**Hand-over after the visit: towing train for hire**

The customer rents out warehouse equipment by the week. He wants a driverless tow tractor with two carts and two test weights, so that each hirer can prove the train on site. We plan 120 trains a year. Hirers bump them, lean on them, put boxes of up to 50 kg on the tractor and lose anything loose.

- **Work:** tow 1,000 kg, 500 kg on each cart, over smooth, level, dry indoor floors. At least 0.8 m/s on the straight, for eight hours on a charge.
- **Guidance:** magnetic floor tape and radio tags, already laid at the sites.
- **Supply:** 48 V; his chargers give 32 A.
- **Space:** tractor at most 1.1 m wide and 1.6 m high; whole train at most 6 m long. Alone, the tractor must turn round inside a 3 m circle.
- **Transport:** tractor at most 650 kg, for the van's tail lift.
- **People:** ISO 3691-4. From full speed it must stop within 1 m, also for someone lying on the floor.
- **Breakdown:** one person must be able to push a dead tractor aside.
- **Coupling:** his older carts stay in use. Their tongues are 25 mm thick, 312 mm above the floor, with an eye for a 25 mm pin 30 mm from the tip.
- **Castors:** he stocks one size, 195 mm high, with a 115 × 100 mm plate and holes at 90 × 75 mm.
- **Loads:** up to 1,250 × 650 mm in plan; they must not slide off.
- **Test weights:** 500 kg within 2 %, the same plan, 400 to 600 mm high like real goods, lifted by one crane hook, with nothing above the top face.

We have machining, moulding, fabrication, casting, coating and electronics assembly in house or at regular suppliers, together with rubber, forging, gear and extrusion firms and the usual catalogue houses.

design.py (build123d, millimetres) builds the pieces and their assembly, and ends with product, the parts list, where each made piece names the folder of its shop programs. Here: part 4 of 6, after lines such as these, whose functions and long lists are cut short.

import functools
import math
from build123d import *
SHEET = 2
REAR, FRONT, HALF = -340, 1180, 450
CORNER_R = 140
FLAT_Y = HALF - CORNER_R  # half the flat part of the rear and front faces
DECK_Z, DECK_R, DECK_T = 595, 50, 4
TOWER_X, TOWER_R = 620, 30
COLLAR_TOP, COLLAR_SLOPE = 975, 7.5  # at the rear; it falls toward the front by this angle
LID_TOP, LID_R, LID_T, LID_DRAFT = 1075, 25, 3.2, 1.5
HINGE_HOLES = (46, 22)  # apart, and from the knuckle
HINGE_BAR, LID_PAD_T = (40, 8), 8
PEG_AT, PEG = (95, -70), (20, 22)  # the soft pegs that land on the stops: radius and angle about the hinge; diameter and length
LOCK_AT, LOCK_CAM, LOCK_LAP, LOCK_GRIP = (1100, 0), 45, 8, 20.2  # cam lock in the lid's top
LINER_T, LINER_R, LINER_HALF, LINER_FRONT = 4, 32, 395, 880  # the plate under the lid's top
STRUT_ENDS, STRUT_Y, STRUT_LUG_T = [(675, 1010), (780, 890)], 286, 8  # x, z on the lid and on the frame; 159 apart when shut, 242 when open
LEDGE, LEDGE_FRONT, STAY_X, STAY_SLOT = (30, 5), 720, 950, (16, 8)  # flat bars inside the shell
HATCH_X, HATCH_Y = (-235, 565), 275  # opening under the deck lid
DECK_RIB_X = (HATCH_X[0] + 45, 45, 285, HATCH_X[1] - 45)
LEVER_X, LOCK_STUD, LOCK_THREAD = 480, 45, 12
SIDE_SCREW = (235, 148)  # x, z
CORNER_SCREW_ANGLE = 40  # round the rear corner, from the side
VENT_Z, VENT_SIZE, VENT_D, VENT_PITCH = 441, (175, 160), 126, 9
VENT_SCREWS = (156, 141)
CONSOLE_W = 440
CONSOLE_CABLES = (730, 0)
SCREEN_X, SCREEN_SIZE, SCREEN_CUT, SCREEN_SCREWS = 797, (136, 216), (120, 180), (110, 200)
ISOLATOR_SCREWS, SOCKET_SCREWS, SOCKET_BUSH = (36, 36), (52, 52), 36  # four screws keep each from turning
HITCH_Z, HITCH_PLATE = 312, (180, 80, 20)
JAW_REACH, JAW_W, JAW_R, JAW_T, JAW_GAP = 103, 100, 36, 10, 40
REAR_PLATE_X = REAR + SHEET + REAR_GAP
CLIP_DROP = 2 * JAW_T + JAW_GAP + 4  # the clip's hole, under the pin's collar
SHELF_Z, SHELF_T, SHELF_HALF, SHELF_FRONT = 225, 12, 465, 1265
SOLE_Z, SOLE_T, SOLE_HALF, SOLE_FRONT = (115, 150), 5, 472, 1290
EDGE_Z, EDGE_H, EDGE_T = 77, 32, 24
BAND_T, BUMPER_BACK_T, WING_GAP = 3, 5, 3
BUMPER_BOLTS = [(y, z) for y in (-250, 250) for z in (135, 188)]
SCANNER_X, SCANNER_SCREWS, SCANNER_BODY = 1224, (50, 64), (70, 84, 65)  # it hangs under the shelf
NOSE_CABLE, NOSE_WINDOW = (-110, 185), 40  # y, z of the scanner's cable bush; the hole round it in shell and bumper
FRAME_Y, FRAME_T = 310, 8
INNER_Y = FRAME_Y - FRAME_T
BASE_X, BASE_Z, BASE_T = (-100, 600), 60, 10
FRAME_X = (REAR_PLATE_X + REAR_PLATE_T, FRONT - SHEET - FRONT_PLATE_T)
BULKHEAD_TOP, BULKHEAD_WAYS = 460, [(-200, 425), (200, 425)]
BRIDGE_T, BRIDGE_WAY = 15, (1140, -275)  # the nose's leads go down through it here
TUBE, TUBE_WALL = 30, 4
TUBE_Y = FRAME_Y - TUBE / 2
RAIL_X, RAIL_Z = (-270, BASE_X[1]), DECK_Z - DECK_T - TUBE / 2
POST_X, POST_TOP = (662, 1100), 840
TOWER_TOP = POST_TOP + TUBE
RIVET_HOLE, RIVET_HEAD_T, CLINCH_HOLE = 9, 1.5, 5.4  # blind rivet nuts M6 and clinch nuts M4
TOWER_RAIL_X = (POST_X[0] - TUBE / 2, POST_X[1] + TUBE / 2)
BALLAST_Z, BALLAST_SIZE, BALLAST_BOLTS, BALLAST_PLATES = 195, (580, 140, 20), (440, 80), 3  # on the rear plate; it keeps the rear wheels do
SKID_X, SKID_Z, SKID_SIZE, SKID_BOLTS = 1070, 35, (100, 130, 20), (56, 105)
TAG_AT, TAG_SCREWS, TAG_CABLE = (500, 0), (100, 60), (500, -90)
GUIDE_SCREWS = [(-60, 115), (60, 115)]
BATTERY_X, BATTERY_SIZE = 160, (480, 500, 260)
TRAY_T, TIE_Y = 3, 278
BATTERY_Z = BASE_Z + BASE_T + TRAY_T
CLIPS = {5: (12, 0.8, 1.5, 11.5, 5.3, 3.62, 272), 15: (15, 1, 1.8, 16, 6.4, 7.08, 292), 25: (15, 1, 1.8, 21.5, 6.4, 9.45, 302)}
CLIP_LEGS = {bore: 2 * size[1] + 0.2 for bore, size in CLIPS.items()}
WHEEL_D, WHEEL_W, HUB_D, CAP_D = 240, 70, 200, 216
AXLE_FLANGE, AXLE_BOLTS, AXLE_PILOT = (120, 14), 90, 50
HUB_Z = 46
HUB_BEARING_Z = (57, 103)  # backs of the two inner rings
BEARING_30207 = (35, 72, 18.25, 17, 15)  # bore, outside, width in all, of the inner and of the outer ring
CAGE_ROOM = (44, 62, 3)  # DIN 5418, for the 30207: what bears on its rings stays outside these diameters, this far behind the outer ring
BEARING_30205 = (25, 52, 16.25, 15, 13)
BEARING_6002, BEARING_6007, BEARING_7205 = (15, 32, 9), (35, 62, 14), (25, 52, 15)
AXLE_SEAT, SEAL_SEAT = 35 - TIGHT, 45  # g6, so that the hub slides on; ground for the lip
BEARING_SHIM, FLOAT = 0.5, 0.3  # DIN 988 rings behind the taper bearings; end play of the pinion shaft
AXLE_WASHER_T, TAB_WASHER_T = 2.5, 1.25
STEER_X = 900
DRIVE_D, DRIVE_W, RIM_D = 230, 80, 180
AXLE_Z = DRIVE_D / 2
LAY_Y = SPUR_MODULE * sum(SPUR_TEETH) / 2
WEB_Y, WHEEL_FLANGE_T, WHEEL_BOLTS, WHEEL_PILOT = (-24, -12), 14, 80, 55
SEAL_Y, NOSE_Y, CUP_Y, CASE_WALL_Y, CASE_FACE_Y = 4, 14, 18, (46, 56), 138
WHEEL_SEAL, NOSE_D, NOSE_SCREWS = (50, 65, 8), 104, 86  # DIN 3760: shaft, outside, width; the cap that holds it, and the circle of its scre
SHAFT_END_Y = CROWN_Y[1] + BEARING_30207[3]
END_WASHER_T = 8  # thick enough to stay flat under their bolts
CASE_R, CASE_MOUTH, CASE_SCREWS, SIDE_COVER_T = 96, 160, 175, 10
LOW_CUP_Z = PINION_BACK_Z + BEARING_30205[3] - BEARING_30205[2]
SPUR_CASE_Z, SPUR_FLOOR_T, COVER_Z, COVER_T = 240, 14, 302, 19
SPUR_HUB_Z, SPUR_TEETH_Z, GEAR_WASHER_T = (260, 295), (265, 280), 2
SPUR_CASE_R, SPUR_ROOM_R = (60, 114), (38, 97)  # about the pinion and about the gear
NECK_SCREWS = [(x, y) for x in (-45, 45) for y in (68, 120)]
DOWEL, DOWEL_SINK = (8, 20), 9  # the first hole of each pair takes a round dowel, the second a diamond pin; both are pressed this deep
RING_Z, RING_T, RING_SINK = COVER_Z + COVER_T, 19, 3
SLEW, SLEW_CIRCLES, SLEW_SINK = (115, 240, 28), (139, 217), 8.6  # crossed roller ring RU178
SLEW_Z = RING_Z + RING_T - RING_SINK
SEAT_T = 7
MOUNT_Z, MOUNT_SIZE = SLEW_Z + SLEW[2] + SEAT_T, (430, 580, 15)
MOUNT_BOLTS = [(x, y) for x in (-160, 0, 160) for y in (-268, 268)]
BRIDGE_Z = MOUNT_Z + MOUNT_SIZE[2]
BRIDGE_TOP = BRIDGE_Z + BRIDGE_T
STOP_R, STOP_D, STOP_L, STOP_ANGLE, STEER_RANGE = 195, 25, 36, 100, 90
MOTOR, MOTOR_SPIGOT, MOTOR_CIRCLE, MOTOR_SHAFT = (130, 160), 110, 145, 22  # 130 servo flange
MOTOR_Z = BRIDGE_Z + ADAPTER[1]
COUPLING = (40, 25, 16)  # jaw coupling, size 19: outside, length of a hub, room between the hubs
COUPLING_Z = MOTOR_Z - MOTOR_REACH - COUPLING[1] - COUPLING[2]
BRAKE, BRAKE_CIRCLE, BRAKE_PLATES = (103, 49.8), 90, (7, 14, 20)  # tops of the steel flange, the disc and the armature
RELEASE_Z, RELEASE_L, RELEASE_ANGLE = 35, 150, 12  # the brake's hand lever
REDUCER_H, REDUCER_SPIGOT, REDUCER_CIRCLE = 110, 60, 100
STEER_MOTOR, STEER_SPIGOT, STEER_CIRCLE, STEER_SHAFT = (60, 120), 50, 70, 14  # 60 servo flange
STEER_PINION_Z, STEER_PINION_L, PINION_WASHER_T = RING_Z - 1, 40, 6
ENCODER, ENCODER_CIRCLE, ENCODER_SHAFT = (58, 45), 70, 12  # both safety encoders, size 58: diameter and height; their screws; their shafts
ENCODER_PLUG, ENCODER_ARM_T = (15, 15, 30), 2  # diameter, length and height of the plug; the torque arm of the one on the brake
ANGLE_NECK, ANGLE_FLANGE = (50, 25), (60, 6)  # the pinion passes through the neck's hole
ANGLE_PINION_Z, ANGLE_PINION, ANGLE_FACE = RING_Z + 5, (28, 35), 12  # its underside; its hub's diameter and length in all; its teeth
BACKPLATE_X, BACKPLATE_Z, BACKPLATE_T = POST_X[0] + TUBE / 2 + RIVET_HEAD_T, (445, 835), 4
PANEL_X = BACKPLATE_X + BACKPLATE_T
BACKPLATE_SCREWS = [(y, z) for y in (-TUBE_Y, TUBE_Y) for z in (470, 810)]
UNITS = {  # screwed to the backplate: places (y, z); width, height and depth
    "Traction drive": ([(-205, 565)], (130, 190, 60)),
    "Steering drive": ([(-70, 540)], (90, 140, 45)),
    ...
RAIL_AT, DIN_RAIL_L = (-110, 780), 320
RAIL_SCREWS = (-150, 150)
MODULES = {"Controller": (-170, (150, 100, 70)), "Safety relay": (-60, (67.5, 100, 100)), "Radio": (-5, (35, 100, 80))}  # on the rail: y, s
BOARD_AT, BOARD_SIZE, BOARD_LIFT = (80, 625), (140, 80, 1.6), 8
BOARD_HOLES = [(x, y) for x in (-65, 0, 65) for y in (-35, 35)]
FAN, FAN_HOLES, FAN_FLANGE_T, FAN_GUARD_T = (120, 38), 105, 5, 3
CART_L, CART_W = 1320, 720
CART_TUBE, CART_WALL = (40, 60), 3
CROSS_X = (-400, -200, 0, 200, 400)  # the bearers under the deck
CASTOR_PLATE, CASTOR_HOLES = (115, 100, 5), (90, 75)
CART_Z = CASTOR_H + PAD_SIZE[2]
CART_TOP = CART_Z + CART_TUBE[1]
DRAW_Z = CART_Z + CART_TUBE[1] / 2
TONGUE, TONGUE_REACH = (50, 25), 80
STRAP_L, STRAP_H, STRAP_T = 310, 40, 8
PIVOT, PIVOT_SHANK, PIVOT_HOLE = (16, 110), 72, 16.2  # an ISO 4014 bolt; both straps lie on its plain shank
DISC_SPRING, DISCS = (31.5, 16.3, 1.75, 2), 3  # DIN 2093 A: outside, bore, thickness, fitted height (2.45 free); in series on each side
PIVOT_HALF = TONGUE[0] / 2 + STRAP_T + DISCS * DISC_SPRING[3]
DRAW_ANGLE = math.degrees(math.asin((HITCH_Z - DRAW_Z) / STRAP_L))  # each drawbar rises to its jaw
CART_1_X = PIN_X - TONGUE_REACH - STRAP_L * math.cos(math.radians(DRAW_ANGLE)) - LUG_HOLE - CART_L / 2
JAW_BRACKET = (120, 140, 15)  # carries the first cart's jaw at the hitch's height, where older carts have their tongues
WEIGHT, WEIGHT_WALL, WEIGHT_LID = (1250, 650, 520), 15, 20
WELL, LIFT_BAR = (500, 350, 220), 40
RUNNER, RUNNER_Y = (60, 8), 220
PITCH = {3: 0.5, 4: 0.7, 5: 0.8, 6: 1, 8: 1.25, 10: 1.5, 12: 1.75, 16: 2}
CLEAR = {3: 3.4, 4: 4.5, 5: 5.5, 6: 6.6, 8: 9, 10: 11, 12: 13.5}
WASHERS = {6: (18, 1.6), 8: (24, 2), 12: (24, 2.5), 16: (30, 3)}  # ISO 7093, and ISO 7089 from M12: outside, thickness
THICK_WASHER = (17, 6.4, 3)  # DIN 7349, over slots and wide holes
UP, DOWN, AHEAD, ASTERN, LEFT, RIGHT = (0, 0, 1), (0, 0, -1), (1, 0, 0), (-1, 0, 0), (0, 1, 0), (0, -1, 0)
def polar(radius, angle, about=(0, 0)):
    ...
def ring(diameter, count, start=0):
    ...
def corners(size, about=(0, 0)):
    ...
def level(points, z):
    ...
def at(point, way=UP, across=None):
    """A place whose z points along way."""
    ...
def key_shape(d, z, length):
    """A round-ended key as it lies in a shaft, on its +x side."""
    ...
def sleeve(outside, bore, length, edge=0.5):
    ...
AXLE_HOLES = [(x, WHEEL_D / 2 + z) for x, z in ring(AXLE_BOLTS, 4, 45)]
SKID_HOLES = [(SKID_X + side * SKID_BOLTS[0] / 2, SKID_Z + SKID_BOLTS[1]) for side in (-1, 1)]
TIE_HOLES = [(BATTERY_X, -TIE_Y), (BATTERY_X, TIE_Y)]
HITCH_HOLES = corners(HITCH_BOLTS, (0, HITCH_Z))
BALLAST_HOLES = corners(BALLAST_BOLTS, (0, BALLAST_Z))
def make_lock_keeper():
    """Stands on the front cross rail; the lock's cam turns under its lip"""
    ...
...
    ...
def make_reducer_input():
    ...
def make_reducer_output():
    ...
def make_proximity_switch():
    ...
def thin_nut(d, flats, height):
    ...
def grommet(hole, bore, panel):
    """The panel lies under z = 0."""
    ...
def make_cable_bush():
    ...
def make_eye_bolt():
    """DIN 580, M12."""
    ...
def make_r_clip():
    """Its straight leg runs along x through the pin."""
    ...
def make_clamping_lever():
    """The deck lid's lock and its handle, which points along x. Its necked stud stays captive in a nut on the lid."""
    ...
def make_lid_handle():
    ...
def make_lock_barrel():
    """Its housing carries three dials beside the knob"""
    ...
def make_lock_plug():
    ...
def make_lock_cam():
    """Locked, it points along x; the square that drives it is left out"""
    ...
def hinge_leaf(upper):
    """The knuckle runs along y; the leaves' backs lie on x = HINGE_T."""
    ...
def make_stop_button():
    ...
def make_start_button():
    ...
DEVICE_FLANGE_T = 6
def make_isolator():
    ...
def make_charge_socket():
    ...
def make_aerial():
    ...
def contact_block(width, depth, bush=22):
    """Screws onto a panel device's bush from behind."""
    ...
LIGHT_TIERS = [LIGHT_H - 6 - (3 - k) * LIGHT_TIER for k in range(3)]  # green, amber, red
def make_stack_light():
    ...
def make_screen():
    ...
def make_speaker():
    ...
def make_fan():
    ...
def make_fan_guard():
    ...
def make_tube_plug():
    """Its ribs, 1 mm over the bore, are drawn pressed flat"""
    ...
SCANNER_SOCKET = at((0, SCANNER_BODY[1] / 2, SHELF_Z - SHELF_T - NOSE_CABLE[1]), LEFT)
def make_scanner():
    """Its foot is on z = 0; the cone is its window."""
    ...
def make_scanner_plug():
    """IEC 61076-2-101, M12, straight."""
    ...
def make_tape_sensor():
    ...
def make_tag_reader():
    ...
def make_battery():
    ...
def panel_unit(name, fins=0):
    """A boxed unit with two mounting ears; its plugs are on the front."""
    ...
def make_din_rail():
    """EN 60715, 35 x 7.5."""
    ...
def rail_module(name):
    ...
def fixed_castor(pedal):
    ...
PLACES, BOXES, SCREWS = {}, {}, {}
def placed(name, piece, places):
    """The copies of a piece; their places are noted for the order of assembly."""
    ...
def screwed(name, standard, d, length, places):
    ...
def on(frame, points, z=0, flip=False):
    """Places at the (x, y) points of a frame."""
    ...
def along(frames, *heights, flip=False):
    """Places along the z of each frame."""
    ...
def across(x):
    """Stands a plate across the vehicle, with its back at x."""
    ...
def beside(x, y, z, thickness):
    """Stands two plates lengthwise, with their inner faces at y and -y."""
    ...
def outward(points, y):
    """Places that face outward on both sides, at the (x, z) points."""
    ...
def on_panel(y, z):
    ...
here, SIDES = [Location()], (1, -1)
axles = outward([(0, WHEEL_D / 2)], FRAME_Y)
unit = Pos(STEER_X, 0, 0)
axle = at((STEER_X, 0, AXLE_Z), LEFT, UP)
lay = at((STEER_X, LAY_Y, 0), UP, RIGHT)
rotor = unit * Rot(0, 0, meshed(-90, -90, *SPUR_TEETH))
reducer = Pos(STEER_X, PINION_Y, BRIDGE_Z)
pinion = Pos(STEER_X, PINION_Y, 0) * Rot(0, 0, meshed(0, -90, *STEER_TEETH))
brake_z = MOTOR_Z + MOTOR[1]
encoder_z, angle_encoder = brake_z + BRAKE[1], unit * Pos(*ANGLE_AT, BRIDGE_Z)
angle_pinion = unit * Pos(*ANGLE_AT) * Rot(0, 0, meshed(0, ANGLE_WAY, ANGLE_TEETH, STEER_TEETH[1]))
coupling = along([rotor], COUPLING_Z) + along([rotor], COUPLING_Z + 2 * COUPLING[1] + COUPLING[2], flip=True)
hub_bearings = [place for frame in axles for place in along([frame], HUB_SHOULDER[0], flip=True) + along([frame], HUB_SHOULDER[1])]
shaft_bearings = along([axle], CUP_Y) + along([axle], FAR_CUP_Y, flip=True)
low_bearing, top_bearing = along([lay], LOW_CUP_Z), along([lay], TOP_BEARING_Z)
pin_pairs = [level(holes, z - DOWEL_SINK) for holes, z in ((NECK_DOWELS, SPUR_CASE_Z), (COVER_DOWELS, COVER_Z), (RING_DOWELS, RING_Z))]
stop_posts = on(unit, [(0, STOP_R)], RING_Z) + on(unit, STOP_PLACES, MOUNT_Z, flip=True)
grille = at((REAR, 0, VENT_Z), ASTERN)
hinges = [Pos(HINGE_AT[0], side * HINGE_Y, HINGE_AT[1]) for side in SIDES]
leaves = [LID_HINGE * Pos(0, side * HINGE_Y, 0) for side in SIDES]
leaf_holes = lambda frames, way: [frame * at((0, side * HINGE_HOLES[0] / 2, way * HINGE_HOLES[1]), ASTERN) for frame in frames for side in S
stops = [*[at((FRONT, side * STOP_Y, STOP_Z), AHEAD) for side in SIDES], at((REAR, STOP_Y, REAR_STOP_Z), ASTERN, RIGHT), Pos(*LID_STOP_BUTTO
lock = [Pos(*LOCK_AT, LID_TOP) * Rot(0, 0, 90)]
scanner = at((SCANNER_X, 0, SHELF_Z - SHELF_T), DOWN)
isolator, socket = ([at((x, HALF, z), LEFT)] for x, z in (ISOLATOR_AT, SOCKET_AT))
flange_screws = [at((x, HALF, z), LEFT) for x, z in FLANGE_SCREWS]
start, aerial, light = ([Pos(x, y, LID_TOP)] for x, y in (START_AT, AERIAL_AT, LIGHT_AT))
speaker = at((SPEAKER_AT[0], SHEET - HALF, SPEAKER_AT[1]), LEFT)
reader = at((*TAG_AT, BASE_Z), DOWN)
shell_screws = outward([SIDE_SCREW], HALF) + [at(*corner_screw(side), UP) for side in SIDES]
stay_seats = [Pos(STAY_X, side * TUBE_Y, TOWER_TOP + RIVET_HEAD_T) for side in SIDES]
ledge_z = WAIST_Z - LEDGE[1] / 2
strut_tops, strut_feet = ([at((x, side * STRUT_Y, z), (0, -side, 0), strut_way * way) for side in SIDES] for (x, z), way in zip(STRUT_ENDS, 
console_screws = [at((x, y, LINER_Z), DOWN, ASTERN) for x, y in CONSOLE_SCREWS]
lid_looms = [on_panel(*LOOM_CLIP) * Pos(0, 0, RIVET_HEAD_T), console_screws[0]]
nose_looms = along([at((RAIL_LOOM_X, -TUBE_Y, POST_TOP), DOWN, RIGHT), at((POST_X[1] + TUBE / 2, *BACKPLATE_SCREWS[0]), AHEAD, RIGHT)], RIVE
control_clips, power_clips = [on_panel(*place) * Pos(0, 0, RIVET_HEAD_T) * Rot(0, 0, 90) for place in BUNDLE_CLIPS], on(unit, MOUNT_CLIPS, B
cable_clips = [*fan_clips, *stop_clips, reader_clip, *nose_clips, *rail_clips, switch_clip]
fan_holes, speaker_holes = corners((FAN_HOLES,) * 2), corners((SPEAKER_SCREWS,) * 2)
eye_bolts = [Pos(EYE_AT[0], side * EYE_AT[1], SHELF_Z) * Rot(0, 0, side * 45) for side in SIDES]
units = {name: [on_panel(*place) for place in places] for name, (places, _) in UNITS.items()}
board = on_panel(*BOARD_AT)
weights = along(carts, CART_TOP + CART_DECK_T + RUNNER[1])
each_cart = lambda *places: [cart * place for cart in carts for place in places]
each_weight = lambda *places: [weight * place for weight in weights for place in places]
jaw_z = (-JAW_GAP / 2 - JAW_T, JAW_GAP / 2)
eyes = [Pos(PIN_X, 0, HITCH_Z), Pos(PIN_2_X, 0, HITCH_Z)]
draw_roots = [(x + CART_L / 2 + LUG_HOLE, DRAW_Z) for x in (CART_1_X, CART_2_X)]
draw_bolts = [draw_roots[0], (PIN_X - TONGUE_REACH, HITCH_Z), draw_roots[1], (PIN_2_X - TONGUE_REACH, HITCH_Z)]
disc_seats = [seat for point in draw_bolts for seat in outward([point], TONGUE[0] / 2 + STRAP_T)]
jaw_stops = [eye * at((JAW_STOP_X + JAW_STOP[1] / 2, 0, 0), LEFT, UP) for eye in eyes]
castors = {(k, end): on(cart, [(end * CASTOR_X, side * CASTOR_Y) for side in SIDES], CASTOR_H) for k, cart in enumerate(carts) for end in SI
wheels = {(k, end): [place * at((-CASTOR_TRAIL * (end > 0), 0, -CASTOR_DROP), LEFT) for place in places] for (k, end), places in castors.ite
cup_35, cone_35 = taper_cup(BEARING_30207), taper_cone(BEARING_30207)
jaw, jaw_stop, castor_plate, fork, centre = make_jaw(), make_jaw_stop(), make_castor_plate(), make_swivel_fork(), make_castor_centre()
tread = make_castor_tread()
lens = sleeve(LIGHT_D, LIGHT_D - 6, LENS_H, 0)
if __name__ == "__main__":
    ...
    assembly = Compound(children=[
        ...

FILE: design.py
        *placed("Lock keeper", make_lock_keeper(), [(*LOCK_AT, TOWER_TOP)]),  # Lock keeper
        *placed("Rivet nut", make_rivet_nut(), along(stay_seats + on(across(BACKPLATE_X), BACKPLATE_SCREWS) + nose_looms + lid_looms[:1] + control_clips, -RIVET_HEAD_T)),  # Rivet nut
        *placed("Tube plug", make_tube_plug(), [at((x, side * TUBE_Y, z), way) for ends, z in ((RAIL_X, RAIL_Z), (TOWER_RAIL_X, POST_TOP + TUBE / 2)) for x, way in zip(ends, (ASTERN, AHEAD)) for side in SIDES]),  # Tube plug
        *placed("Side post", make_side_post(), outward([SIDE_SCREW], FRAME_Y)),  # Side post
        *placed("Corner post", make_corner_post(), [at((REAR + CORNER_R, side * FLAT_Y, SIDE_SCREW[1]), corner_screw(side)[1], (*polar(1, side * CORNER_SCREW_ANGLE), 0)) for side in SIDES]),  # Corner post
        *placed("Battery tray", make_battery_tray(), [(BATTERY_X, 0, BASE_Z + BASE_T)]),  # Battery tray

        *placed("Ballast plate", make_ballast_plate(), [at((FRAME_X[0] + k * BALLAST_SIZE[2], 0, BALLAST_Z), AHEAD) for k in range(BALLAST_PLATES)]),  # Ballast plate
        *screwed("Ballast bolt", "ISO4017", 10, 70, on(across(FRAME_X[0]), BALLAST_HOLES, BALLAST_PLATES * BALLAST_SIZE[2])),  # Ballast bolt
        *placed("Skid", make_skid(), beside(SKID_X, FRAME_Y, SKID_Z, SKID_SIZE[2])),  # Skid
        *placed("Skid washer", washer(8), outward(SKID_HOLES, FRAME_Y + SKID_SIZE[2])),  # Skid washer
        *screwed("Skid bolt", "ISO4017", 8, 30, outward(SKID_HOLES, FRAME_Y + SKID_SIZE[2] + WASHERS[8][1])),  # Skid bolt

        *placed("Stub axle", make_stub_axle(), axles),  # Stub axle
        *screwed("Axle bolt", "ISO4017", 12, 40, outward(AXLE_HOLES, FRAME_Y + AXLE_FLANGE[1])),  # Axle bolt
        *placed("Axle bolt nut", lock_nut(12), along(outward(AXLE_HOLES, INNER_Y), 0, flip=True)),  # Axle bolt nut
        *placed("Rear hub", make_rear_hub(), axles),  # Rear hub
        *placed("Rear tyre", tyre(WHEEL_D, HUB_D + TYRE_STRETCH, WHEEL_W), along(axles, HUB_Z)),  # Rear tyre
        *placed("Hub cup", cup_35, hub_bearings),  # Hub cup
        *placed("Hub cone", cone_35, hub_bearings),  # Hub cone
        *placed("Hub spacer", make_hub_spacer(), along(axles, HUB_BEARING_Z[0] + BEARING_30207[3])),  # Hub spacer
        *placed("Hub seal", shaft_seal(SEAL_SEAT, BEARING_30207[1], 8), along(axles, HUB_Z + 1)),  # Hub seal
        *placed("Axle washer", sleeve(42, AXLE_THREAD[0] + 0.1, AXLE_WASHER_T, 0), along(axles, HUB_BEARING_Z[1])),  # Axle washer
        *placed("Tab washer", make_tab_washer(), along(axles, TAB_Z)),  # Tab washer
        *placed("Axle nut", make_axle_nut(), along(axles, TAB_Z + TAB_WASHER_T)),  # Axle nut
        *placed("Hub cap", make_hub_cap(), along(axles, HUB_END)),  # Hub cap

        *placed("Bevel case", make_bevel_case(), [axle]),  # Bevel case
        *placed("Seal cap", make_seal_cap(), [axle]),  # Seal cap
        *screwed("Seal cap screw", "ISO4762", 6, 16, on(axle, NOSE_HOLES, SEAL_Y + NOSE_SINK, flip=True)),  # Seal cap screw
        *placed("Wheel seal", shaft_seal(*WHEEL_SEAL), along([axle], SEAL_Y)),  # Wheel seal
        *placed("Shaft cup", cup_35, shaft_bearings),  # Shaft cup
        *placed("Shaft cone", cone_35, shaft_bearings),  # Shaft cone
        *placed("Wheel shaft", make_wheel_shaft(), [axle]),  # Wheel shaft
        *placed("Shaft shim", sleeve(71.8, CAGE_ROOM[1], BEARING_SHIM, 0), along(shaft_bearings, -BEARING_SHIM)),  # Shaft shim
        *placed("Crown key", key_shape(35, 0, CROWN_KEY[2]), along([axle], CROWN_KEY[1])),  # Crown key
        *placed("Crown gear", make_crown_gear(), along([axle], LAY_Y)),  # Crown gear
        *placed("Hub key", key_shape(35, 0, HUB_KEY[2]), along([axle], HUB_KEY[1])),  # Hub key
        *placed("Wheel hub", make_wheel_hub(), [axle]),  # Wheel hub
        *placed("End washer", make_end_washer(), along([axle], SHAFT_END_Y)),  # End washer
        *placed("Hub washer", make_hub_washer(), along([axle], WEB_Y[0], flip=True)),  # Hub washer
        *screwed("End bolt", "ISO4017", 10, 25, along(PLACES["End washer"] + PLACES["Hub washer"], END_WASHER_T)),  # End bolt
        *placed("Side cover", make_side_cover(), [axle]),  # Side cover
        *placed("O-ring", make_o_ring(), along([axle], O_RING[2])),  # O-ring
        *screwed("Side cover screw", "ISO4762", 6, 20, on(axle, ring(CASE_SCREWS, 8, 22.5), CASE_FACE_Y + SIDE_COVER_T)),  # Side cover screw
        *placed("Drain plug", make_oil_plug(), on(axle, [DRAIN_AT], CASE_FACE_Y + SIDE_COVER_T)),  # Drain plug
        *placed("Drive rim", make_drive_rim(), [axle]),  # Drive rim
        *placed("Drive tyre", tyre(DRIVE_D, RIM_D + TYRE_STRETCH, DRIVE_W), along([axle], -DRIVE_W / 2)),  # Drive tyre
        *screwed("Wheel bolt", "ISO4017", 12, 25, on(axle, ring(WHEEL_BOLTS, 5), WEB_Y[0], flip=True)),  # Wheel bolt
        *placed("Bevel pinion", make_bevel_pinion(), [at((STEER_X, LAY_Y, AXLE_Z), DOWN, RIGHT)]),  # Bevel pinion
        *placed("Lay cup", taper_cup(BEARING_30205), low_bearing),  # Lay cup
        *placed("Lay cone", taper_cone(BEARING_30205), low_bearing),  # Lay cone
        *placed("Top bearing inner", ball_bearing_ring(BEARING_7205, True, 12), top_bearing),  # Top bearing inner
        *placed("Top bearing outer", ball_bearing_ring(BEARING_7205, False, 12), top_bearing),  # Top bearing outer
        *placed("Lay shim", sleeve(51.8, 46, BEARING_SHIM, 0), along([lay], LOW_CUP_Z - BEARING_SHIM, LAY_END_Z)),  # Lay shim
        *placed("Lay spacer", make_lay_spacer(), along([lay], LOW_CUP_Z + BEARING_30205[2])),  # Lay spacer
        *placed("Gear key", key_shape(25, 0, LAY_KEY[2]), along([lay], LAY_KEY[1])),  # Gear key
        *placed("Spur gear", make_spur_gear(), along([lay], SPUR_HUB_Z[0])),  # Spur gear
        *placed("Gear washer", sleeve(35, 25.1, GEAR_WASHER_T, 0), along([lay], SPUR_HUB_Z[1])),  # Gear washer
        *placed("Circlip", make_circlip(), along([lay], LAY_END_Z)),  # Circlip
        *placed("Spur case", make_spur_case(), along([unit], SPUR_CASE_Z)),  # Spur case
        *placed("Level plug", make_level_plug(), [unit * Pos(0, -1.5, SPUR_CASE_Z) * at(LEVEL_AT, LEFT)]),  # Level plug
        *placed("Dowel", rod(*DOWEL), [unit * Pos(first) for first, _ in pin_pairs]),  # Dowel
        *placed("Diamond pin", make_diamond_pin(), [unit * at(second, UP, Vector(first) - Vector(second)) for first, second in pin_pairs]),  # Diamond pin
        *screwed("Neck screw", "ISO4762", 10, 30, on(unit, NECK_SCREWS, SPUR_CASE_Z + SPUR_FLOOR_T - SPOT_DEPTH)),  # Neck screw
        *placed("Pinion shaft", make_pinion_shaft(), along([rotor], INPUT_Z)),  # Pinion shaft
        *placed("Foot bearing inner", ball_bearing_ring(BEARING_6002, True), along([unit], INPUT_Z)),  # Foot bearing inner
        *placed("Foot bearing outer", ball_bearing_ring(BEARING_6002, False), along([unit], INPUT_Z)),  # Foot bearing outer
        *placed("Neck bearing inner", ball_bearing_ring(BEARING_6007, True, 14), along([unit], COVER_Z)),  # Neck bearing inner
        *placed("Neck bearing outer", ball_bearing_ring(BEARING_6007, False, 14), along([unit], COVER_Z)),  # Neck bearing outer
        *placed("Coupling key", key_shape(MOTOR_SHAFT, 0, INPUT_KEY[2]), along([rotor], INPUT_Z + INPUT_KEY[1])),  # Coupling key
        *placed("Coupling hub", make_coupling_hub(), coupling),  # Coupling hub
        *placed("Coupling spider", make_coupling_spider(), along([rotor], COUPLING_Z + COUPLING[1] + 2)),  # Coupling spider
        *placed("Coupling screw", make_set_screw(), [hub * at((-MOTOR_SHAFT / 2 - 8, 0, COUPLING[1] / 2), ASTERN) for hub in coupling]),  # Coupling screw
        *placed("Case cover", make_case_cover(), along([unit], COVER_Z)),  # Case cover
        *screwed("Cover screw", "ISO4762", 8, 25, on(unit, COVER_SCREWS, RING_Z - SLEW_SINK)),  # Cover screw
        *placed("Breather", make_oil_plug(), on(unit, [BREATHER_AT], RING_Z)),  # Breather
        *placed("Ring gear", make_ring_gear(), along([unit], RING_Z)),  # Ring gear
        *placed("Slewing outer race", slewing_race(False), along([unit], SLEW_Z)),  # Slewing outer race
        *placed("Slewing inner race", slewing_race(True), along([unit], SLEW_Z)),  # Slewing inner race
        *screwed("Ring screw", "ISO4762", 8, 50, on(unit, RING_SCREWS, SLEW_Z + SLEW[2] - SLEW_SINK)),  # Ring screw
        *placed("Ring seat", make_ring_seat(), along([unit], MOUNT_Z - SEAT_T)),  # Ring seat
        *placed("Mounting plate", make_mounting_plate(), along([unit], MOUNT_Z)),  # Mounting plate
        *screwed("Race screw", "ISO4762", 8, 30, on(unit, ring(SLEW_CIRCLES[0], 12), BRIDGE_Z - SLEW_SINK)),  # Race screw
        *placed("Stop post", make_stop_post(), stop_posts),  # Stop post
        *screwed("Stop screw", "ISO4017", 12, 50, along(stop_posts, STOP_L)),  # Stop screw
        *placed("Steering switch", make_proximity_switch(), on(unit, SWITCH_PLACES, SWITCH_Z)),  # Steering switch
        *placed("Switch nut", thin_nut(12, 17, 4), on(unit, SWITCH_PLACES, BRIDGE_Z)),  # Switch nut
        *placed("Motor adapter", make_motor_adapter(), along([unit], BRIDGE_Z)),  # Motor adapter
        *placed("Traction motor", make_traction_motor(), along([unit], MOTOR_Z)),  # Traction motor
        *placed("Traction rotor", make_traction_rotor(), along([rotor], MOTOR_Z)),  # Traction rotor
        *screwed("Motor screw", "ISO4762", 8, 55, on(unit, ring(MOTOR_CIRCLE, 4, 45), MOTOR_Z + MOTOR_FLANGE_T)),  # Motor screw
        *placed("Brake body", make_brake_body(), along([unit], brake_z)),  # Brake body
        *placed("Brake armature", make_brake_armature(), along([unit], brake_z)),  # Brake armature
        *placed("Brake disc", make_brake_disc(), along([rotor], brake_z)),  # Brake disc
        *placed("Brake lever", make_brake_lever(), along([unit], brake_z + RELEASE_Z)),  # Brake lever
        *screwed("Brake screw", "ISO4762", 5, 60, on(unit, ring(BRAKE_CIRCLE, 3), brake_z + BRAKE[1])),  # Brake screw
        *placed("Wheel encoder", make_wheel_encoder(), along([unit], encoder_z)),  # Wheel encoder
        *placed("Wheel encoder hub", make_wheel_encoder_hub(), along([rotor], encoder_z)),  # Wheel encoder hub
        *screwed("Wheel encoder screw", "ISO4762", 4, 8, on(unit, ENCODER_HOLES, encoder_z + ENCODER_ARM_T)),  # Wheel encoder screw
        *placed("Angle encoder", make_angle_encoder(), [angle_encoder]),  # Angle encoder
        *placed("Angle encoder shaft", make_angle_encoder_shaft(), along([angle_pinion], BRIDGE_Z)),  # Angle encoder shaft
        *placed("Angle pinion", make_angle_pinion(), along([angle_pinion], ANGLE_PINION_Z)),  # Angle pinion
        *placed("Angle pinion screw", make_set_screw(), [angle_pinion * at((-ENCODER_SHAFT / 2 - 8, 0, ANGLE_PINION_Z + ANGLE_SET_Z), ASTERN)]),  # Angle pinion screw
        *screwed("Angle encoder screw", "ISO4762", 5, 16, on(unit, ANGLE_SCREWS, BRIDGE_Z + ANGLE_FLANGE[1])),  # Angle encoder screw
        *placed("Reducer case", make_reducer_case(), [reducer]),  # Reducer case
        *placed("Reducer input", make_reducer_input(), [reducer]),  # Reducer input
        *placed("Reducer output", make_reducer_output(), along([pinion], BRIDGE_Z)),  # Reducer output
        *screwed("Reducer screw", "ISO4762", 6, 20, on(unit, REDUCER_SCREWS, BRIDGE_Z + REDUCER_FLANGE_T)),  # Reducer screw
        *placed("Steering motor", servo_case(STEER_MOTOR, STEER_FLANGE_T, STEER_SPIGOT, STEER_CIRCLE, 5, STEER_SHAFT, STEER_PLUGS), along([reducer], REDUCER_H)),  # Steering motor
        *placed("Steering rotor", make_steering_rotor(), along([reducer], REDUCER_H)),  # Steering rotor
        *screwed("Steering motor screw", "ISO4762", 5, 16, on(reducer, ring(STEER_CIRCLE, 4, 45), REDUCER_H + STEER_FLANGE_T)),  # Steering motor screw
        *placed("Steering pinion", make_steering_pinion(), along([pinion], STEER_PINION_Z)),  # Steering pinion
        *placed("Pinion washer", sleeve(30, CLEAR[8], PINION_WASHER_T, 0), along([pinion], STEER_PINION_Z, flip=True)),  # Pinion washer
        *screwed("Pinion screw", "ISO4762", 8, 20, along([pinion], STEER_PINION_Z - PINION_WASHER_T, flip=True)),  # Pinion screw
        *screwed("Bridge bolt", "ISO4017", 12, 30, on(unit, MOUNT_BOLTS, BRIDGE_TOP)),  # Bridge bolt

        *placed("Battery", make_battery(), [(BATTERY_X, 0, BATTERY_Z)]),  # Battery
        *placed("Battery clamp", make_battery_clamp(), [(BATTERY_X, 0, BATTERY_Z + BATTERY_SIZE[2])]),  # Battery clamp
        *placed("Tie rod", rod(8, -290), level(TIE_HOLES, BASE_Z + 290)),  # Tie rod
        *placed("Tie nut", lock_nut(8), level(TIE_HOLES, BATTERY_Z + BATTERY_SIZE[2] + TRAY_T)),  # Tie nut
        *placed("Bulkhead grommet", grommet(40, 32, FRAME_T), on(across(BASE_X[1]), BULKHEAD_WAYS)),  # Bulkhead grommet
        *placed("Cable bush", make_cable_bush(), [at((FRAME_X[1], *NOSE_CABLE), ASTERN), (*TAG_CABLE, BASE_Z + BASE_T), (*CONSOLE_CABLES, LID_TOP), (*BRIDGE_WAY, BRIDGE_TOP)]),  # Cable bush
        *placed("Cable clip", clip_band(5), [seat * Pos(-CLIPS[5][3], 0, 0) for seat in cable_clips]),  # Cable clip
        *placed("Cable clip liner", clip_liner(5), PLACES["Cable clip"]),  # Cable clip liner
        *screwed("Clip screw", "ISO7380", 5, 8, along(cable_clips, CLIP_LEGS[5])),  # Clip screw
        *placed("Loom clip", clip_band(15), [seat * Pos(-CLIPS[15][3], 0, 0) for seat in lid_looms + nose_looms]),  # Loom clip
        *placed("Loom clip liner", clip_liner(15), PLACES["Loom clip"]),  # Loom clip liner
        *placed("Bundle clip", clip_band(25), [seat * Pos(-CLIPS[25][3], 0, 0) for seat in control_clips + power_clips]),  # Bundle clip
        *placed("Bundle clip liner", clip_liner(25), PLACES["Bundle clip"]),  # Bundle clip liner
        *screwed("Loom screw", "ISO7380", 6, 20, along(nose_looms + lid_looms[:1] + control_clips, CLIP_LEGS[15])),  # Loom screw
        *screwed("Bundle screw", "ISO7380", 6, 12, along(power_clips, CLIP_LEGS[25])),  # Bundle screw
        *placed("Guide bracket", make_guide_bracket(), [(FRAME_X[1], 0, GUIDE_Z)]),  # Guide bracket
        *screwed("Bracket screw", "ISO4762", 6, 12, on(across(FRAME_X[1] - TRAY_T), GUIDE_SCREWS, flip=True)),  # Bracket screw
        *placed("Tape sensor", make_tape_sensor(), [(FRAME_X[1] - GUIDE_REACH, 0, GUIDE_Z)]),  # Tape sensor
        *screwed("Sensor screw", "ISO4762", 5, 12, [(FRAME_X[1] - GUIDE_REACH, y, GUIDE_Z + TRAY_T) for y in GUIDE_HOLES]),  # Sensor screw
        *placed("Tag reader", make_tag_reader(), [reader]),  # Tag reader
        *screwed("Reader screw", "ISO4762", 5, 12, on(reader, corners(TAG_SCREWS), 5)),  # Reader screw
        *placed("Backplate", make_backplate(), [across(BACKPLATE_X)]),  # Backplate
        *screwed("Backplate screw", "ISO4762", 6, 25, on(across(PANEL_X), BACKPLATE_SCREWS)),  # Backplate screw
        *placed("Traction drive", panel_unit("Traction drive", 12), units["Traction drive"]),  # Traction drive
        *placed("Steering drive", panel_unit("Steering drive", 8), units["Steering drive"]),  # Steering drive
        *placed("Contactor", panel_unit("Contactor"), units["Contactor"]),  # Contactor
        *placed("Main fuse", panel_unit("Main fuse"), units["Main fuse"]),  # Main fuse
        *placed("Fuse block", panel_unit("Fuse block"), units["Fuse block"]),  # Fuse block
        *placed("Converter", panel_unit("Converter", 9), units["Converter"]),  # Converter
        *screwed("Unit screw", "ISO4762", 4, 8, [hole for name, frames in units.items() for frame in frames for hole in on(frame, unit_holes(UNITS[name][1]), 3)]),  # Unit screw
        *placed("DIN rail", make_din_rail(), [on_panel(*RAIL_AT)]),  # DIN rail
        *screwed("Rail screw", "ISO7380", 4, 6, on(on_panel(*RAIL_AT), [(y, 0) for y in RAIL_SCREWS], 1)),  # Rail screw
        *placed("Controller", rail_module("Controller"), [on_panel(MODULES["Controller"][0], RAIL_AT[1])]),  # Controller
        *placed("Safety relay", rail_module("Safety relay"), [on_panel(MODULES["Safety relay"][0], RAIL_AT[1])]),  # Safety relay
        *placed("Radio", rail_module("Radio"), [on_panel(MODULES["Radio"][0], RAIL_AT[1])]),  # Radio
        *placed("Standoff", sleeve(4.2, 3, BOARD_LIFT + BACKPLATE_T, 0), on(board, BOARD_HOLES, -BACKPLATE_T)),  # Standoff
        *placed("Signal board", make_signal_board(), along([board], BOARD_LIFT)),  # Signal board
        *screwed("Board screw", "ISO4762", 3, 8, on(board, BOARD_HOLES, BOARD_LIFT + BOARD_SIZE[2])),  # Board screw

        *placed("Left panel", make_left_panel(), here),  # Left panel
        *placed("Right panel", make_right_panel(), here),  # Right panel
        *placed("Rear panel", make_rear_panel(), [across(REAR)]),  # Rear panel
        *placed("Front panel", make_front_panel(), [across(FRONT - SHEET)]),  # Front panel
        *placed("Tower back", make_tower_back(), here),  # Tower back
        *placed("Collar", make_collar(), here),  # Collar
        *placed("Collar back", make_collar_back(), [across(TOWER_X - SHEET)]),  # Collar back
        *placed("Hinge bar", make_hinge_bar(), [at((TOWER_X + HINGE_BAR[1] / 2, 0, COLLAR_TOP - HINGE_HOLES[1]), LEFT, UP)]),  # Hinge bar
        *placed("Side ledge", make_side_ledge(), [at((REAR + CORNER_R, side * (HALF - SHEET - LEDGE[0] / 2), ledge_z), AHEAD) for side in SIDES]),  # Side ledge
        *placed("Rear ledge", make_rear_ledge(), [at((REAR + SHEET + LEDGE[0] / 2, -FLAT_Y, ledge_z), LEFT)]),  # Rear ledge
        *placed("Shell stay", make_shell_stay(), [seat * Rot(0, 0, 90 * side) for seat, side in zip(stay_seats, SIDES)]),  # Shell stay
        *placed("Stay washer", sleeve(*THICK_WASHER, 0), along(stay_seats, LEDGE[1])),  # Stay washer
        *screwed("Stay screw", "ISO4762", 6, 25, along(stay_seats, LEDGE[1] + THICK_WASHER[2])),  # Stay screw
        *placed("Shell mount", make_shell_mount(), along(PLACES["Side post"], SIDE_POST_L) + along(PLACES["Corner post"], CORNER_POST_L)),  # Shell mount
        *placed("Post washer", sleeve(*THICK_WASHER, 0), shell_screws),  # Post washer
        *screwed("Shell screw", "ISO7380", 6, 10, along(shell_screws, THICK_WASHER[2])),  # Shell screw
        *placed("Shell nut", make_clinch_nut(), on(grille, corners(VENT_SCREWS), -SHEET, flip=True) + on(across(FRONT - SHEET), SERVICE_SCREWS, flip=True) + along(flange_screws, -SHEET, flip=True)),  # Shell nut
        *placed("Service cover", make_service_cover(), [across(FRONT)]),  # Service cover
        *screwed("Service screw", "ISO7380", 4, 8, on(across(FRONT + SHEET), SERVICE_SCREWS)),  # Service screw
        *placed("Rear grille", make_rear_grille(), [grille]),  # Rear grille
        *screwed("Grille screw", "ISO7380", 4, 8, on(grille, corners(VENT_SCREWS), SHEET)),  # Grille screw
        *placed("Fan", make_fan(), [at((REAR, 0, VENT_Z), AHEAD)]),  # Fan
        *screwed("Fan screw", "ISO7380", 4, 14, on(grille, fan_holes, SHEET)),  # Fan screw
        *placed("Fan guard", make_fan_guard(), along([grille], -FAN[1], flip=True)),  # Fan guard
        *screwed("Guard screw", "ISO7380", 4, 14, on(grille, fan_holes, -FAN[1] - FAN_GUARD_T, flip=True)),  # Guard screw
        *placed("Fan nut", lock_nut(4), on(grille, fan_holes, -FAN_FLANGE_T, flip=True) + on(grille, fan_holes, FAN_FLANGE_T - FAN[1])),  # Fan nut
        *placed("Speaker", make_speaker(), [speaker]),  # Speaker
        *screwed("Speaker screw", "ISO7380", 3, 16, on(speaker, speaker_holes, -SHEET, flip=True)),  # Speaker screw
        *placed("Speaker nut", lock_nut(3), on(speaker, speaker_holes, 8)),  # Speaker nut
        *placed("Stop button", make_stop_button(), stops),  # Stop button
        *placed("Stop contacts", contact_block(30, 45), along(stops[:3], -SHEET, flip=True) + along(stops[3:], -LINER_T, flip=True)),  # Stop contacts
        *placed("Isolator knob", make_isolator(), isolator),  # Isolator knob
        *placed("Isolator contacts", contact_block(56, 60), along(isolator, -SHEET, flip=True)),  # Isolator contacts
        *placed("Charge socket", make_charge_socket(), socket),  # Charge socket
        *placed("Socket hood", contact_block(46, 45, SOCKET_BUSH), along(socket, -SHEET, flip=True)),  # Socket hood
        *screwed("Flange screw", "ISO7380", 4, 12, along(flange_screws, DEVICE_FLANGE_T)),  # Flange screw
        *placed("Deck rim", make_deck_rim(), here),  # Deck rim
        *screwed("Deck screw", "ISO10642", 4, 12, level(DECK_SCREWS, DECK_Z - 0.12)),  # Deck screw
        *placed("Deck lid", make_deck_lid(), [(0, 0, DECK_Z)]),  # Deck lid
        *placed("Deck rib", make_deck_rib(), [(x, 0, DECK_Z) for x in DECK_RIB_X]),  # Deck rib
        *placed("Deck tongue", make_deck_tongue(), [(sum(DECK_RIB_X[1:3]) / 2, 5 - HATCH_Y, DECK_Z)]),  # Deck tongue
        *placed("Deck lock", make_clamping_lever(), [Pos(LEVER_X, TUBE_Y, DECK_Z + SHEET) * Rot(0, 0, 150)]),  # Deck lock

        *placed("Tower lid", make_tower_lid(), here),  # Tower lid
        *placed("Fixed leaf", hinge_leaf(False), hinges),  # Fixed leaf
        *placed("Lid leaf", hinge_leaf(True), leaves),  # Lid leaf

        *placed("Lid liner", make_lid_liner(), here),  # Lid liner
        *placed("Lid pad", make_lid_pad(), [leaf * at((PAD_X, 0, HINGE_HOLES[1]), AHEAD) for leaf in leaves]),  # Lid pad
        *placed("Strut arm", make_strut_arm(), [LID_HINGE * place for place in beside(0, STRUT_Y, 0, STRUT_LUG_T)]),  # Strut arm
        *placed("Strut stud", make_strut_stud(), strut_tops + strut_feet),  # Strut stud
        *placed("Strut tube", make_strut_tube(), strut_tops),  # Strut tube
        *placed("Strut rod", make_strut_rod(), [top * Pos(math.dist(*STRUT_ENDS) - STRUT_L, 0, 0) for top in strut_tops]),  # Strut rod
        *placed("Stop peg", sleeve(PEG[0], 8.4, PEG[1]), outward([PEG_PLACE], STRUT_Y + STRUT_LUG_T)),  # Stop peg
        *screwed("Peg screw", "ISO4762", 8, 30, along(PLACES["Stop peg"], PEG[1])),  # Peg screw
        *screwed("Hinge screw", "ISO7380", 6, 16, leaf_holes(hinges, -1)),  # Hinge screw
        *screwed("Lid screw", "ISO7380", 6, 20, leaf_holes(leaves, 1)),  # Lid screw
        *placed("Lock barrel", make_lock_barrel(), lock),  # Lock barrel
        *placed("Lock plug", make_lock_plug(), lock),  # Lock plug
        *placed("Lock cam", make_lock_cam(), lock),  # Lock cam
        *screwed("Lock screw", "ISO7380", 4, 6, along(lock, -LOCK_GRIP - 2, flip=True)),  # Lock screw
        *placed("Lock nut", thin_nut(19, 22, 3), along(lock, -LID_T - LINER_T, flip=True)),  # Lock nut
        *placed("Lid handle", make_lid_handle(), [LID_FRONT]),  # Lid handle
        *placed("Handle washer", washer(6), on(LID_FRONT, HANDLE_HOLES, -LID_T - LINER_T, flip=True)),  # Handle washer
        *screwed("Handle screw", "ISO7380", 6, 20, along(PLACES["Handle washer"], WASHERS[6][1])),  # Handle screw
        *placed("Console", make_console(), here),  # Console
        *placed("Console back", make_console_back(), here),  # Console back
        *placed("Console cheek", make_console_cheek(), beside(0, CONSOLE_W / 2 - SHEET, 0, SHEET)),  # Console cheek
        *placed("Console floor", make_console_floor(), [(0, 0, LID_TOP)]),  # Console floor
        *screwed("Console screw", "ISO7380", 6, 16, along(console_screws[:1], CLIP_LEGS[15]) + console_screws[1:]),  # Console screw
        *placed("Console nut", make_clinch_nut(), on(on_desk(SCREEN_X, 0), corners(SCREEN_SCREWS), -SHEET, flip=True)),  # Console nut
        *placed("Touch screen", make_screen(), [on_desk(SCREEN_X, 0)]),  # Touch screen
        *screwed("Screen screw", "ISO7380", 4, 10, on(on_desk(SCREEN_X, 0), corners(SCREEN_SCREWS), 5)),  # Screen screw
        *placed("Start button", make_start_button(), start),  # Start button
        *placed("Start contacts", contact_block(30, 45), along(start, -LID_T, flip=True)),  # Start contacts
        *placed("Aerial", make_aerial(), aerial),  # Aerial
        *placed("Aerial nut", thin_nut(12, 17, 4), along(aerial, -LID_T, flip=True)),  # Aerial nut
        *placed("Stack light", make_stack_light(), light),  # Stack light
        *placed("Green lens", lens, along(light, LIGHT_TIERS[0])),  # Green lens
        *placed("Amber lens", lens, along(light, LIGHT_TIERS[1])),  # Amber lens
        *placed("Red lens", lens, along(light, LIGHT_TIERS[2])),  # Red lens
        *placed("Light nut", thin_nut(22, 30, 7), along(light, -LID_T - LINER_T, flip=True)),  # Light nut

        *placed("Hitch plate", make_hitch_plate(), [at((REAR_PLATE_X, 0, HITCH_Z), ASTERN)]),  # Hitch plate
        *placed("Hitch jaw", jaw, along(eyes[:1], *jaw_z)),  # Hitch jaw
        *placed("Hitch stop", jaw_stop, jaw_stops[:1]),  # Hitch stop
        *screwed("Hitch bolt", "ISO4017", 12, 35, on(across(REAR_PLATE_X - HITCH_PLATE[2]), HITCH_HOLES, flip=True)),  # Hitch bolt
        *placed("Hitch pin", make_hitch_pin(), along(eyes, JAW_GAP / 2 + JAW_T)),  # Hitch pin
        *placed("Pin clip", make_r_clip(), along(eyes, JAW_GAP / 2 + JAW_T - CLIP_DROP)),  # Pin clip
        *placed("Bumper back", make_bumper_back(), [across(FRONT)]),  # Bumper back
        *placed("Bumper shelf", make_bumper_shelf(), [(0, 0, SHELF_Z - SHELF_T)]),  # Bumper shelf
        *placed("Bumper band", make_bumper_band(), [(0, 0, BAND_Z)]),  # Bumper band
        *placed("Bumper sole", make_bumper_sole(), along(here, *SOLE_Z)),  # Bumper sole
        *placed("Edge carrier", make_edge_carrier(), [(0, 0, CARRIER_Z)]),  # Edge carrier
        *placed("Safety edge", make_safety_edge(), [(0, 0, EDGE_Z)]),  # Safety edge
        *screwed("Bumper bolt", "ISO7380", 10, 20, on(across(FRONT + BUMPER_BACK_T), BUMPER_BOLTS)),  # Bumper bolt
        *placed("Eye bolt", make_eye_bolt(), eye_bolts),  # Eye bolt
        *placed("Eye nut", thin_nut(12, 18, 6), along(eye_bolts, -SHELF_T, flip=True)),  # Eye nut
        *placed("Scanner", make_scanner(), [scanner]),  # Scanner
        *placed("Scanner plug", make_scanner_plug(), [scanner * SCANNER_SOCKET]),  # Scanner plug
        *screwed("Scanner screw", "ISO7380", 5, 20, on(scanner, corners(SCANNER_SCREWS), -SHELF_T, flip=True)),  # Scanner screw

        *placed("Cart side", make_cart_side(), each_cart(*[at((0, side * (CART_W - CART_TUBE[0]) / 2, DRAW_Z), AHEAD, (0, side, 0)) for side in SIDES])),  # Cart side
        *placed("Cart end", make_cart_end(), each_cart(*[at((end * (CART_L - CART_TUBE[0]) / 2, 0, DRAW_Z), LEFT, (end, 0, 0)) for end in SIDES])),  # Cart end
        *placed("Cart bearer", make_cart_bearer(), each_cart(*[at((x, 0, DRAW_Z), LEFT) for x in CROSS_X])),  # Cart bearer
        *placed("Cart deck", make_cart_deck(), each_cart(Pos(0, 0, CART_TOP))),  # Cart deck
        *placed("Castor pad", make_castor_pad(), [place for places in castors.values() for place in places]),  # Castor pad
        *placed("Corner stop", make_corner_stop(), each_cart(*[Pos(i * (CART_L / 2 - 4), j * (CART_W / 2 - 4), CART_TOP) * Rot(0, 0, 90 * k) for k, (i, j) in enumerate(((1, 1), (-1, 1), (-1, -1), (1, -1)))])),  # Corner stop
        *placed("Jaw bracket", make_jaw_bracket(), [at((CART_1_X - CART_L / 2, 0, CART_Z + JAW_BRACKET[1] / 2), ASTERN)]),  # Jaw bracket
        *placed("Cart jaw", jaw, along(eyes[1:], *jaw_z)),  # Cart jaw
        *placed("Cart stop", jaw_stop, jaw_stops[1:]),  # Cart stop
        *placed("Draw lug", make_draw_lug(), each_cart(at((CART_L / 2, 0, DRAW_Z), AHEAD))),  # Draw lug
        *placed("Drawbar strap", make_drawbar_strap(), [place * Rot(0, 0, DRAW_ANGLE) for x, z in draw_roots for place in beside(x, TONGUE[0] / 2, z, STRAP_T)]),  # Drawbar strap
        *placed("Tongue", make_tongue(), along(eyes, -TONGUE[1] / 2)),  # Tongue
        *placed("Drawbar spring", make_disc_spring(), [place for seat in disc_seats for k in range(DISCS) for place in along([seat], (k + k % 2) * DISC_SPRING[3], flip=k % 2)]),  # Drawbar spring
        *placed("Drawbar washer", washer(PIVOT[0]), [at((x, PIVOT_HALF, z), LEFT) for x, z in draw_bolts]),  # Drawbar washer
        *placed("Drawbar bolt", screw("ISO4017", *PIVOT), [at((x, -PIVOT_HALF, z), RIGHT) for x, z in draw_bolts]),  # Drawbar bolt
        *placed("Drawbar nut", lock_nut(PIVOT[0]), along(PLACES["Drawbar washer"], WASHERS[PIVOT[0]][1])),  # Drawbar nut
        *placed("Grey swivel plate", castor_plate, castors[0, 1]),  # Grey swivel plate
        *placed("Grey swivel fork", fork, castors[0, 1]),  # Grey swivel fork
        *placed("Grey swivel centre", centre, wheels[0, 1]),  # Grey swivel centre
        *placed("Grey swivel tread", tread, wheels[0, 1]),  # Grey swivel tread
        *placed("Grey fixed bracket", fixed_castor(False), castors[0, -1]),  # Grey fixed bracket
        *placed("Grey fixed centre", centre, wheels[0, -1]),  # Grey fixed centre
        *placed("Grey fixed tread", tread, wheels[0, -1]),  # Grey fixed tread
        *placed("Red swivel plate", castor_plate, castors[1, 1]),  # Red swivel plate
        *placed("Red swivel fork", fork, castors[1, 1]),  # Red swivel fork
        *placed("Red swivel centre", centre, wheels[1, 1]),  # Red swivel centre
        *placed("Red swivel tread", tread, wheels[1, 1]),  # Red swivel tread
        *placed("Orange fixed bracket", fixed_castor(True), castors[1, -1]),  # Orange fixed bracket
        *placed("Orange fixed centre", centre, wheels[1, -1]),  # Orange fixed centre
        *placed("Orange fixed tread", tread, wheels[1, -1]),  # Orange fixed tread
        *screwed("Castor bolt", "ISO4017", 10, 16, [hole for places in castors.values() for place in places for hole in on(place, corners(CASTOR_HOLES), -CASTOR_PLATE[2], flip=True)]),  # Castor bolt

        *placed("Weight floor", make_weight_floor(), weights),  # Weight floor
        *placed("Weight side", make_weight_side(), each_weight(*outward([(0, WEIGHT[2] / 2)], WEIGHT_IN[1] / 2))),  # Weight side
        *placed("Weight end", make_weight_end(), each_weight(*[at((end * WEIGHT_IN[0] / 2, 0, WEIGHT[2] / 2), (end, 0, 0)) for end in SIDES])),  # Weight end
        *placed("Weight top", make_weight_top(), along(weights, WEIGHT[2] - WEIGHT_LID)),  # Weight top
        *placed("Well side", make_well_side(), each_weight(*beside(0, WELL[1] / 2, WEIGHT[2] - WEIGHT_LID - WELL[2] / 2, WEIGHT_WALL))),  # Well side
        *placed("Well end", make_well_end(), each_weight(*[at((end * WELL[0] / 2, 0, WEIGHT[2] - WEIGHT_LID - WELL[2] / 2), (end, 0, 0)) for end in SIDES])),  # Well end
        *placed("Lifting bar", make_lifting_bar(), each_weight(at((0, 0, WEIGHT[2] - LIFT_BAR / 2 - 8), LEFT))),  # Lifting bar
        *placed("Runner", make_runner(), each_weight(*[at((0, side * RUNNER_Y, -RUNNER[1] / 2), AHEAD) for side in SIDES])),  # Runner
    ])

    # ============================================================ product
    def copies(*names):
        """All copies of these pieces; "Name-2" is one copy."""
        return [copy for name in names for copy in ([f"{name}-{k + 1}" for k in range(len(PLACES[name]))] if name in PLACES else [name])]

    def share(k, *names):
        """The first or second half of the copies: one side's, one cart's or one weight's."""
        return [copy for name in names for copy in copies(name)[k * len(PLACES[name]) // 2:(k + 1) * len(PLACES[name]) // 2]]

    def meeting(how, name, *others):
        """Joins each copy of a piece to the copies of the others that it meets."""
        near = lambda a, b: all(min(p1, q1) - max(p0, q0) > -0.3 for p0, p1, q0, q1 in zip(a.min, a.max, b.min, b.max))
        return [[first, second, how] for other in others for first, a in zip(copies(name), BOXES[name]) for second, b in zip(copies(other), BOXES[other]) if near(a, b)]

    def made(material, finish, *names, **more):
        return {name: {"folder": name.lower().replace(" ", "_"), "material": material, "finish": finish, **more} for name in names}

    def bought(sold_as, material, *parts):
        """parts: (piece, finish, grams, threads...)."""
        return {name: {"bought": sold_as, "material": material, "finish": finish, "grams": grams, **({"threads": sum(threads, [])} if threads else {})} for name, finish, grams, *threads in parts}

    def thread(d, start, end, points=((0, 0),), male=False, pitch=None):
        return [{"male": male, "d": d, "pitch": pitch or PITCH[d], "from": [x, y, start], "to": [x, y, end]} for x, y in points]

    def put(names, way=None, travel=None):
        return [{"put": copies(*names) if isinstance(names, list) else copies(names), **({"from": list(way), "travel": travel} if way else {})}]

    def singly(names, way, travel):
        return [step for copy in copies(*names) for step in put(copy, way, travel)]

    def axial(names, travel=None, sign=1):
        """Each copy comes along its own z, as a screw does."""
        ways = {}
        for copy in copies(*names) if isinstance(names, list) else copies(names):
            name, _, number = copy.rpartition("-")
            way = tuple(round(sign * v, 5) + 0 for v in Plane(PLACES[name][int(number) - 1]).z_dir)
            ways.setdefault((way, travel or SCREWS[name][2] + 5), []).append(copy)
        return [step for (way, far), group in ways.items() for step in put(group, way, far)]

    def routed(names, *path):
        return [{"put": copies(*names), "path": [list(move) for move in path]}]

    def group(name, steps, way=None, travel=None):
        return [{"group": name, "steps": steps}, *put("@" + name, way, travel)]

    def hinge(name, parent, point, axis, **more):
        return {"name": name, "type": "hinge", "on": parent, "moves": name, "at": list(point), "axis": list(axis), **more}

    STEEL, SHEET_STEEL = "mild steel S235", "steel DC01"
    WHITE, BLACK, GREY, BLUE = "#eceef2 paint", "#1c1d20 paint", "#4b4f55 paint", "#22378f paint"
    CHASSIS = ["Side plate", "Rear plate", "Front plate", "Bulkhead", "Drive bridge", "Deck rail", "Cross rail", "Tower post", "Tower rail", "Strut lug", "Lid stop", "Lock keeper", "Side post", "Corner post", "Battery tray"]
    CART_FRAME = ["Cart side", "Cart end", "Cart bearer", "Cart deck", "Castor pad", "Corner stop", "Draw lug"]
    DRAWBAR = ["Drawbar strap", "Tongue", "Drawbar spring", "Drawbar washer", "Drawbar bolt", "Drawbar nut"]
    LOAD = ["Weight floor", "Weight side", "Weight end", "Weight top", "Well side", "Well end", "Lifting bar", "Runner"]
    CASTORS = {(0, 1): "Grey swivel", (0, -1): "Grey fixed", (1, 1): "Red swivel", (1, -1): "Orange fixed"}
    bush = thread(22, 0, -16, male=True, pitch=1.5)
    collar_nut = thread(22, 0, 15, pitch=1.5)
    plug_thread = thread(12, 0, -10.5, male=True, pitch=1.5)

    pieces = {
        **made(STEEL, GREY, *CHASSIS, "Ballast plate"),
        **made(STEEL, GREY, "Case cover", threads=thread(12, 0, COVER_T, [BREATHER_AT], pitch=1.5)),
        **made(STEEL, GREY, "Base plate", threads=thread(8, 0, BASE_T, TIE_HOLES)),
        **made(STEEL, GREY, "Mounting plate", threads=thread(12, 0, MOUNT_SIZE[2], SWITCH_PLACES, pitch=1)),
        **made(STEEL, "zinc steel", "Battery clamp", "Guide bracket", "Backplate", "Lid pad", "Strut arm", "Ring seat"),
        **made("steel C45", "zinc steel", "Stop post"),
        **made("aluminium 5052-H32", "aluminium", "Lid liner"),
        **made("aluminium 6061-T6", "aluminium", "Motor adapter"),
        **made("acetal (POM)", "black plastic", "Skid"),
        **made("FR4", "green", "Signal board"),
        **made(SHEET_STEEL, WHITE, "Left panel", "Right panel", "Rear panel", "Front panel", "Tower back", "Collar", "Collar back", "Service cover", "Rear grille", "Deck lid", "Deck rib", "Deck tongue"),
        **made(STEEL, WHITE, "Hinge bar", "Side ledge", "Rear ledge", "Shell stay", "Bumper back", "Bumper shelf", "Bumper band", "Bumper sole", "Edge carrier"),
        **made("ABS", "#eceef2 plastic", "Deck rim"),
        **made("ABS", "#1c1d20 plastic", "Tower lid"),
        **made(SHEET_STEEL, BLACK, "Console", "Console back", "Console cheek"),
        **made(STEEL, BLACK, "Console floor", *CART_FRAME),
        **made(STEEL, WHITE, "Hitch stop", folder="jaw_stop"),
        **made(STEEL, BLACK, "Cart stop", folder="jaw_stop"),
        **made("structural steel S355", WHITE, "Hitch plate"),
        **made("structural steel S355", WHITE, "Hitch jaw", folder="jaw"),
        **made("structural steel S355", BLACK, "Cart jaw", folder="jaw"),
        **made("structural steel S355", BLACK, "Jaw bracket", "Drawbar strap", "Tongue"),
        **made("steel C45", "blackened steel", "Hitch pin", "Drive rim", "Seal cap", "Angle pinion"),
        **made("steel C45", "blackened steel", "Stub axle", threads=thread(AXLE_THREAD[0], *AXLE_THREAD[2:], male=True, pitch=AXLE_THREAD[1])),
        **made("steel C45", "steel", "Hub spacer", "Lay spacer", "End washer", "Hub washer"),
        **made("alloy steel 42CrMo4", "steel", "Wheel shaft", "Wheel hub", "Pinion shaft", "Spur gear", "Steering pinion"),
        **made("steel C45", "steel", "Ring gear"),
        **made("cast iron", GREY, "Rear hub", "Bevel case"),
        **made("cast iron", GREY, "Spur case", threads=[{"male": False, "d": 10, "pitch": 1, "from": list(LEVEL_AT), "to": [0, LAY_Y + SPUR_ROOM_R[1], LEVEL_AT[2]]}]),
        **made("cast iron", GREY, "Side cover", threads=thread(12, CASE_FACE_Y - 12, CASE_FACE_Y + SIDE_COVER_T, [DRAIN_AT], pitch=1.5)),
        **made("aluminium 6061-T6", "#aeb2b4 paint", "Hub cap"),
        **made(STEEL, BLUE, *LOAD),
        **{name: {"bought": f"{standard} M{d}x{length}"} for name, (standard, d, length) in SCREWS.items()},
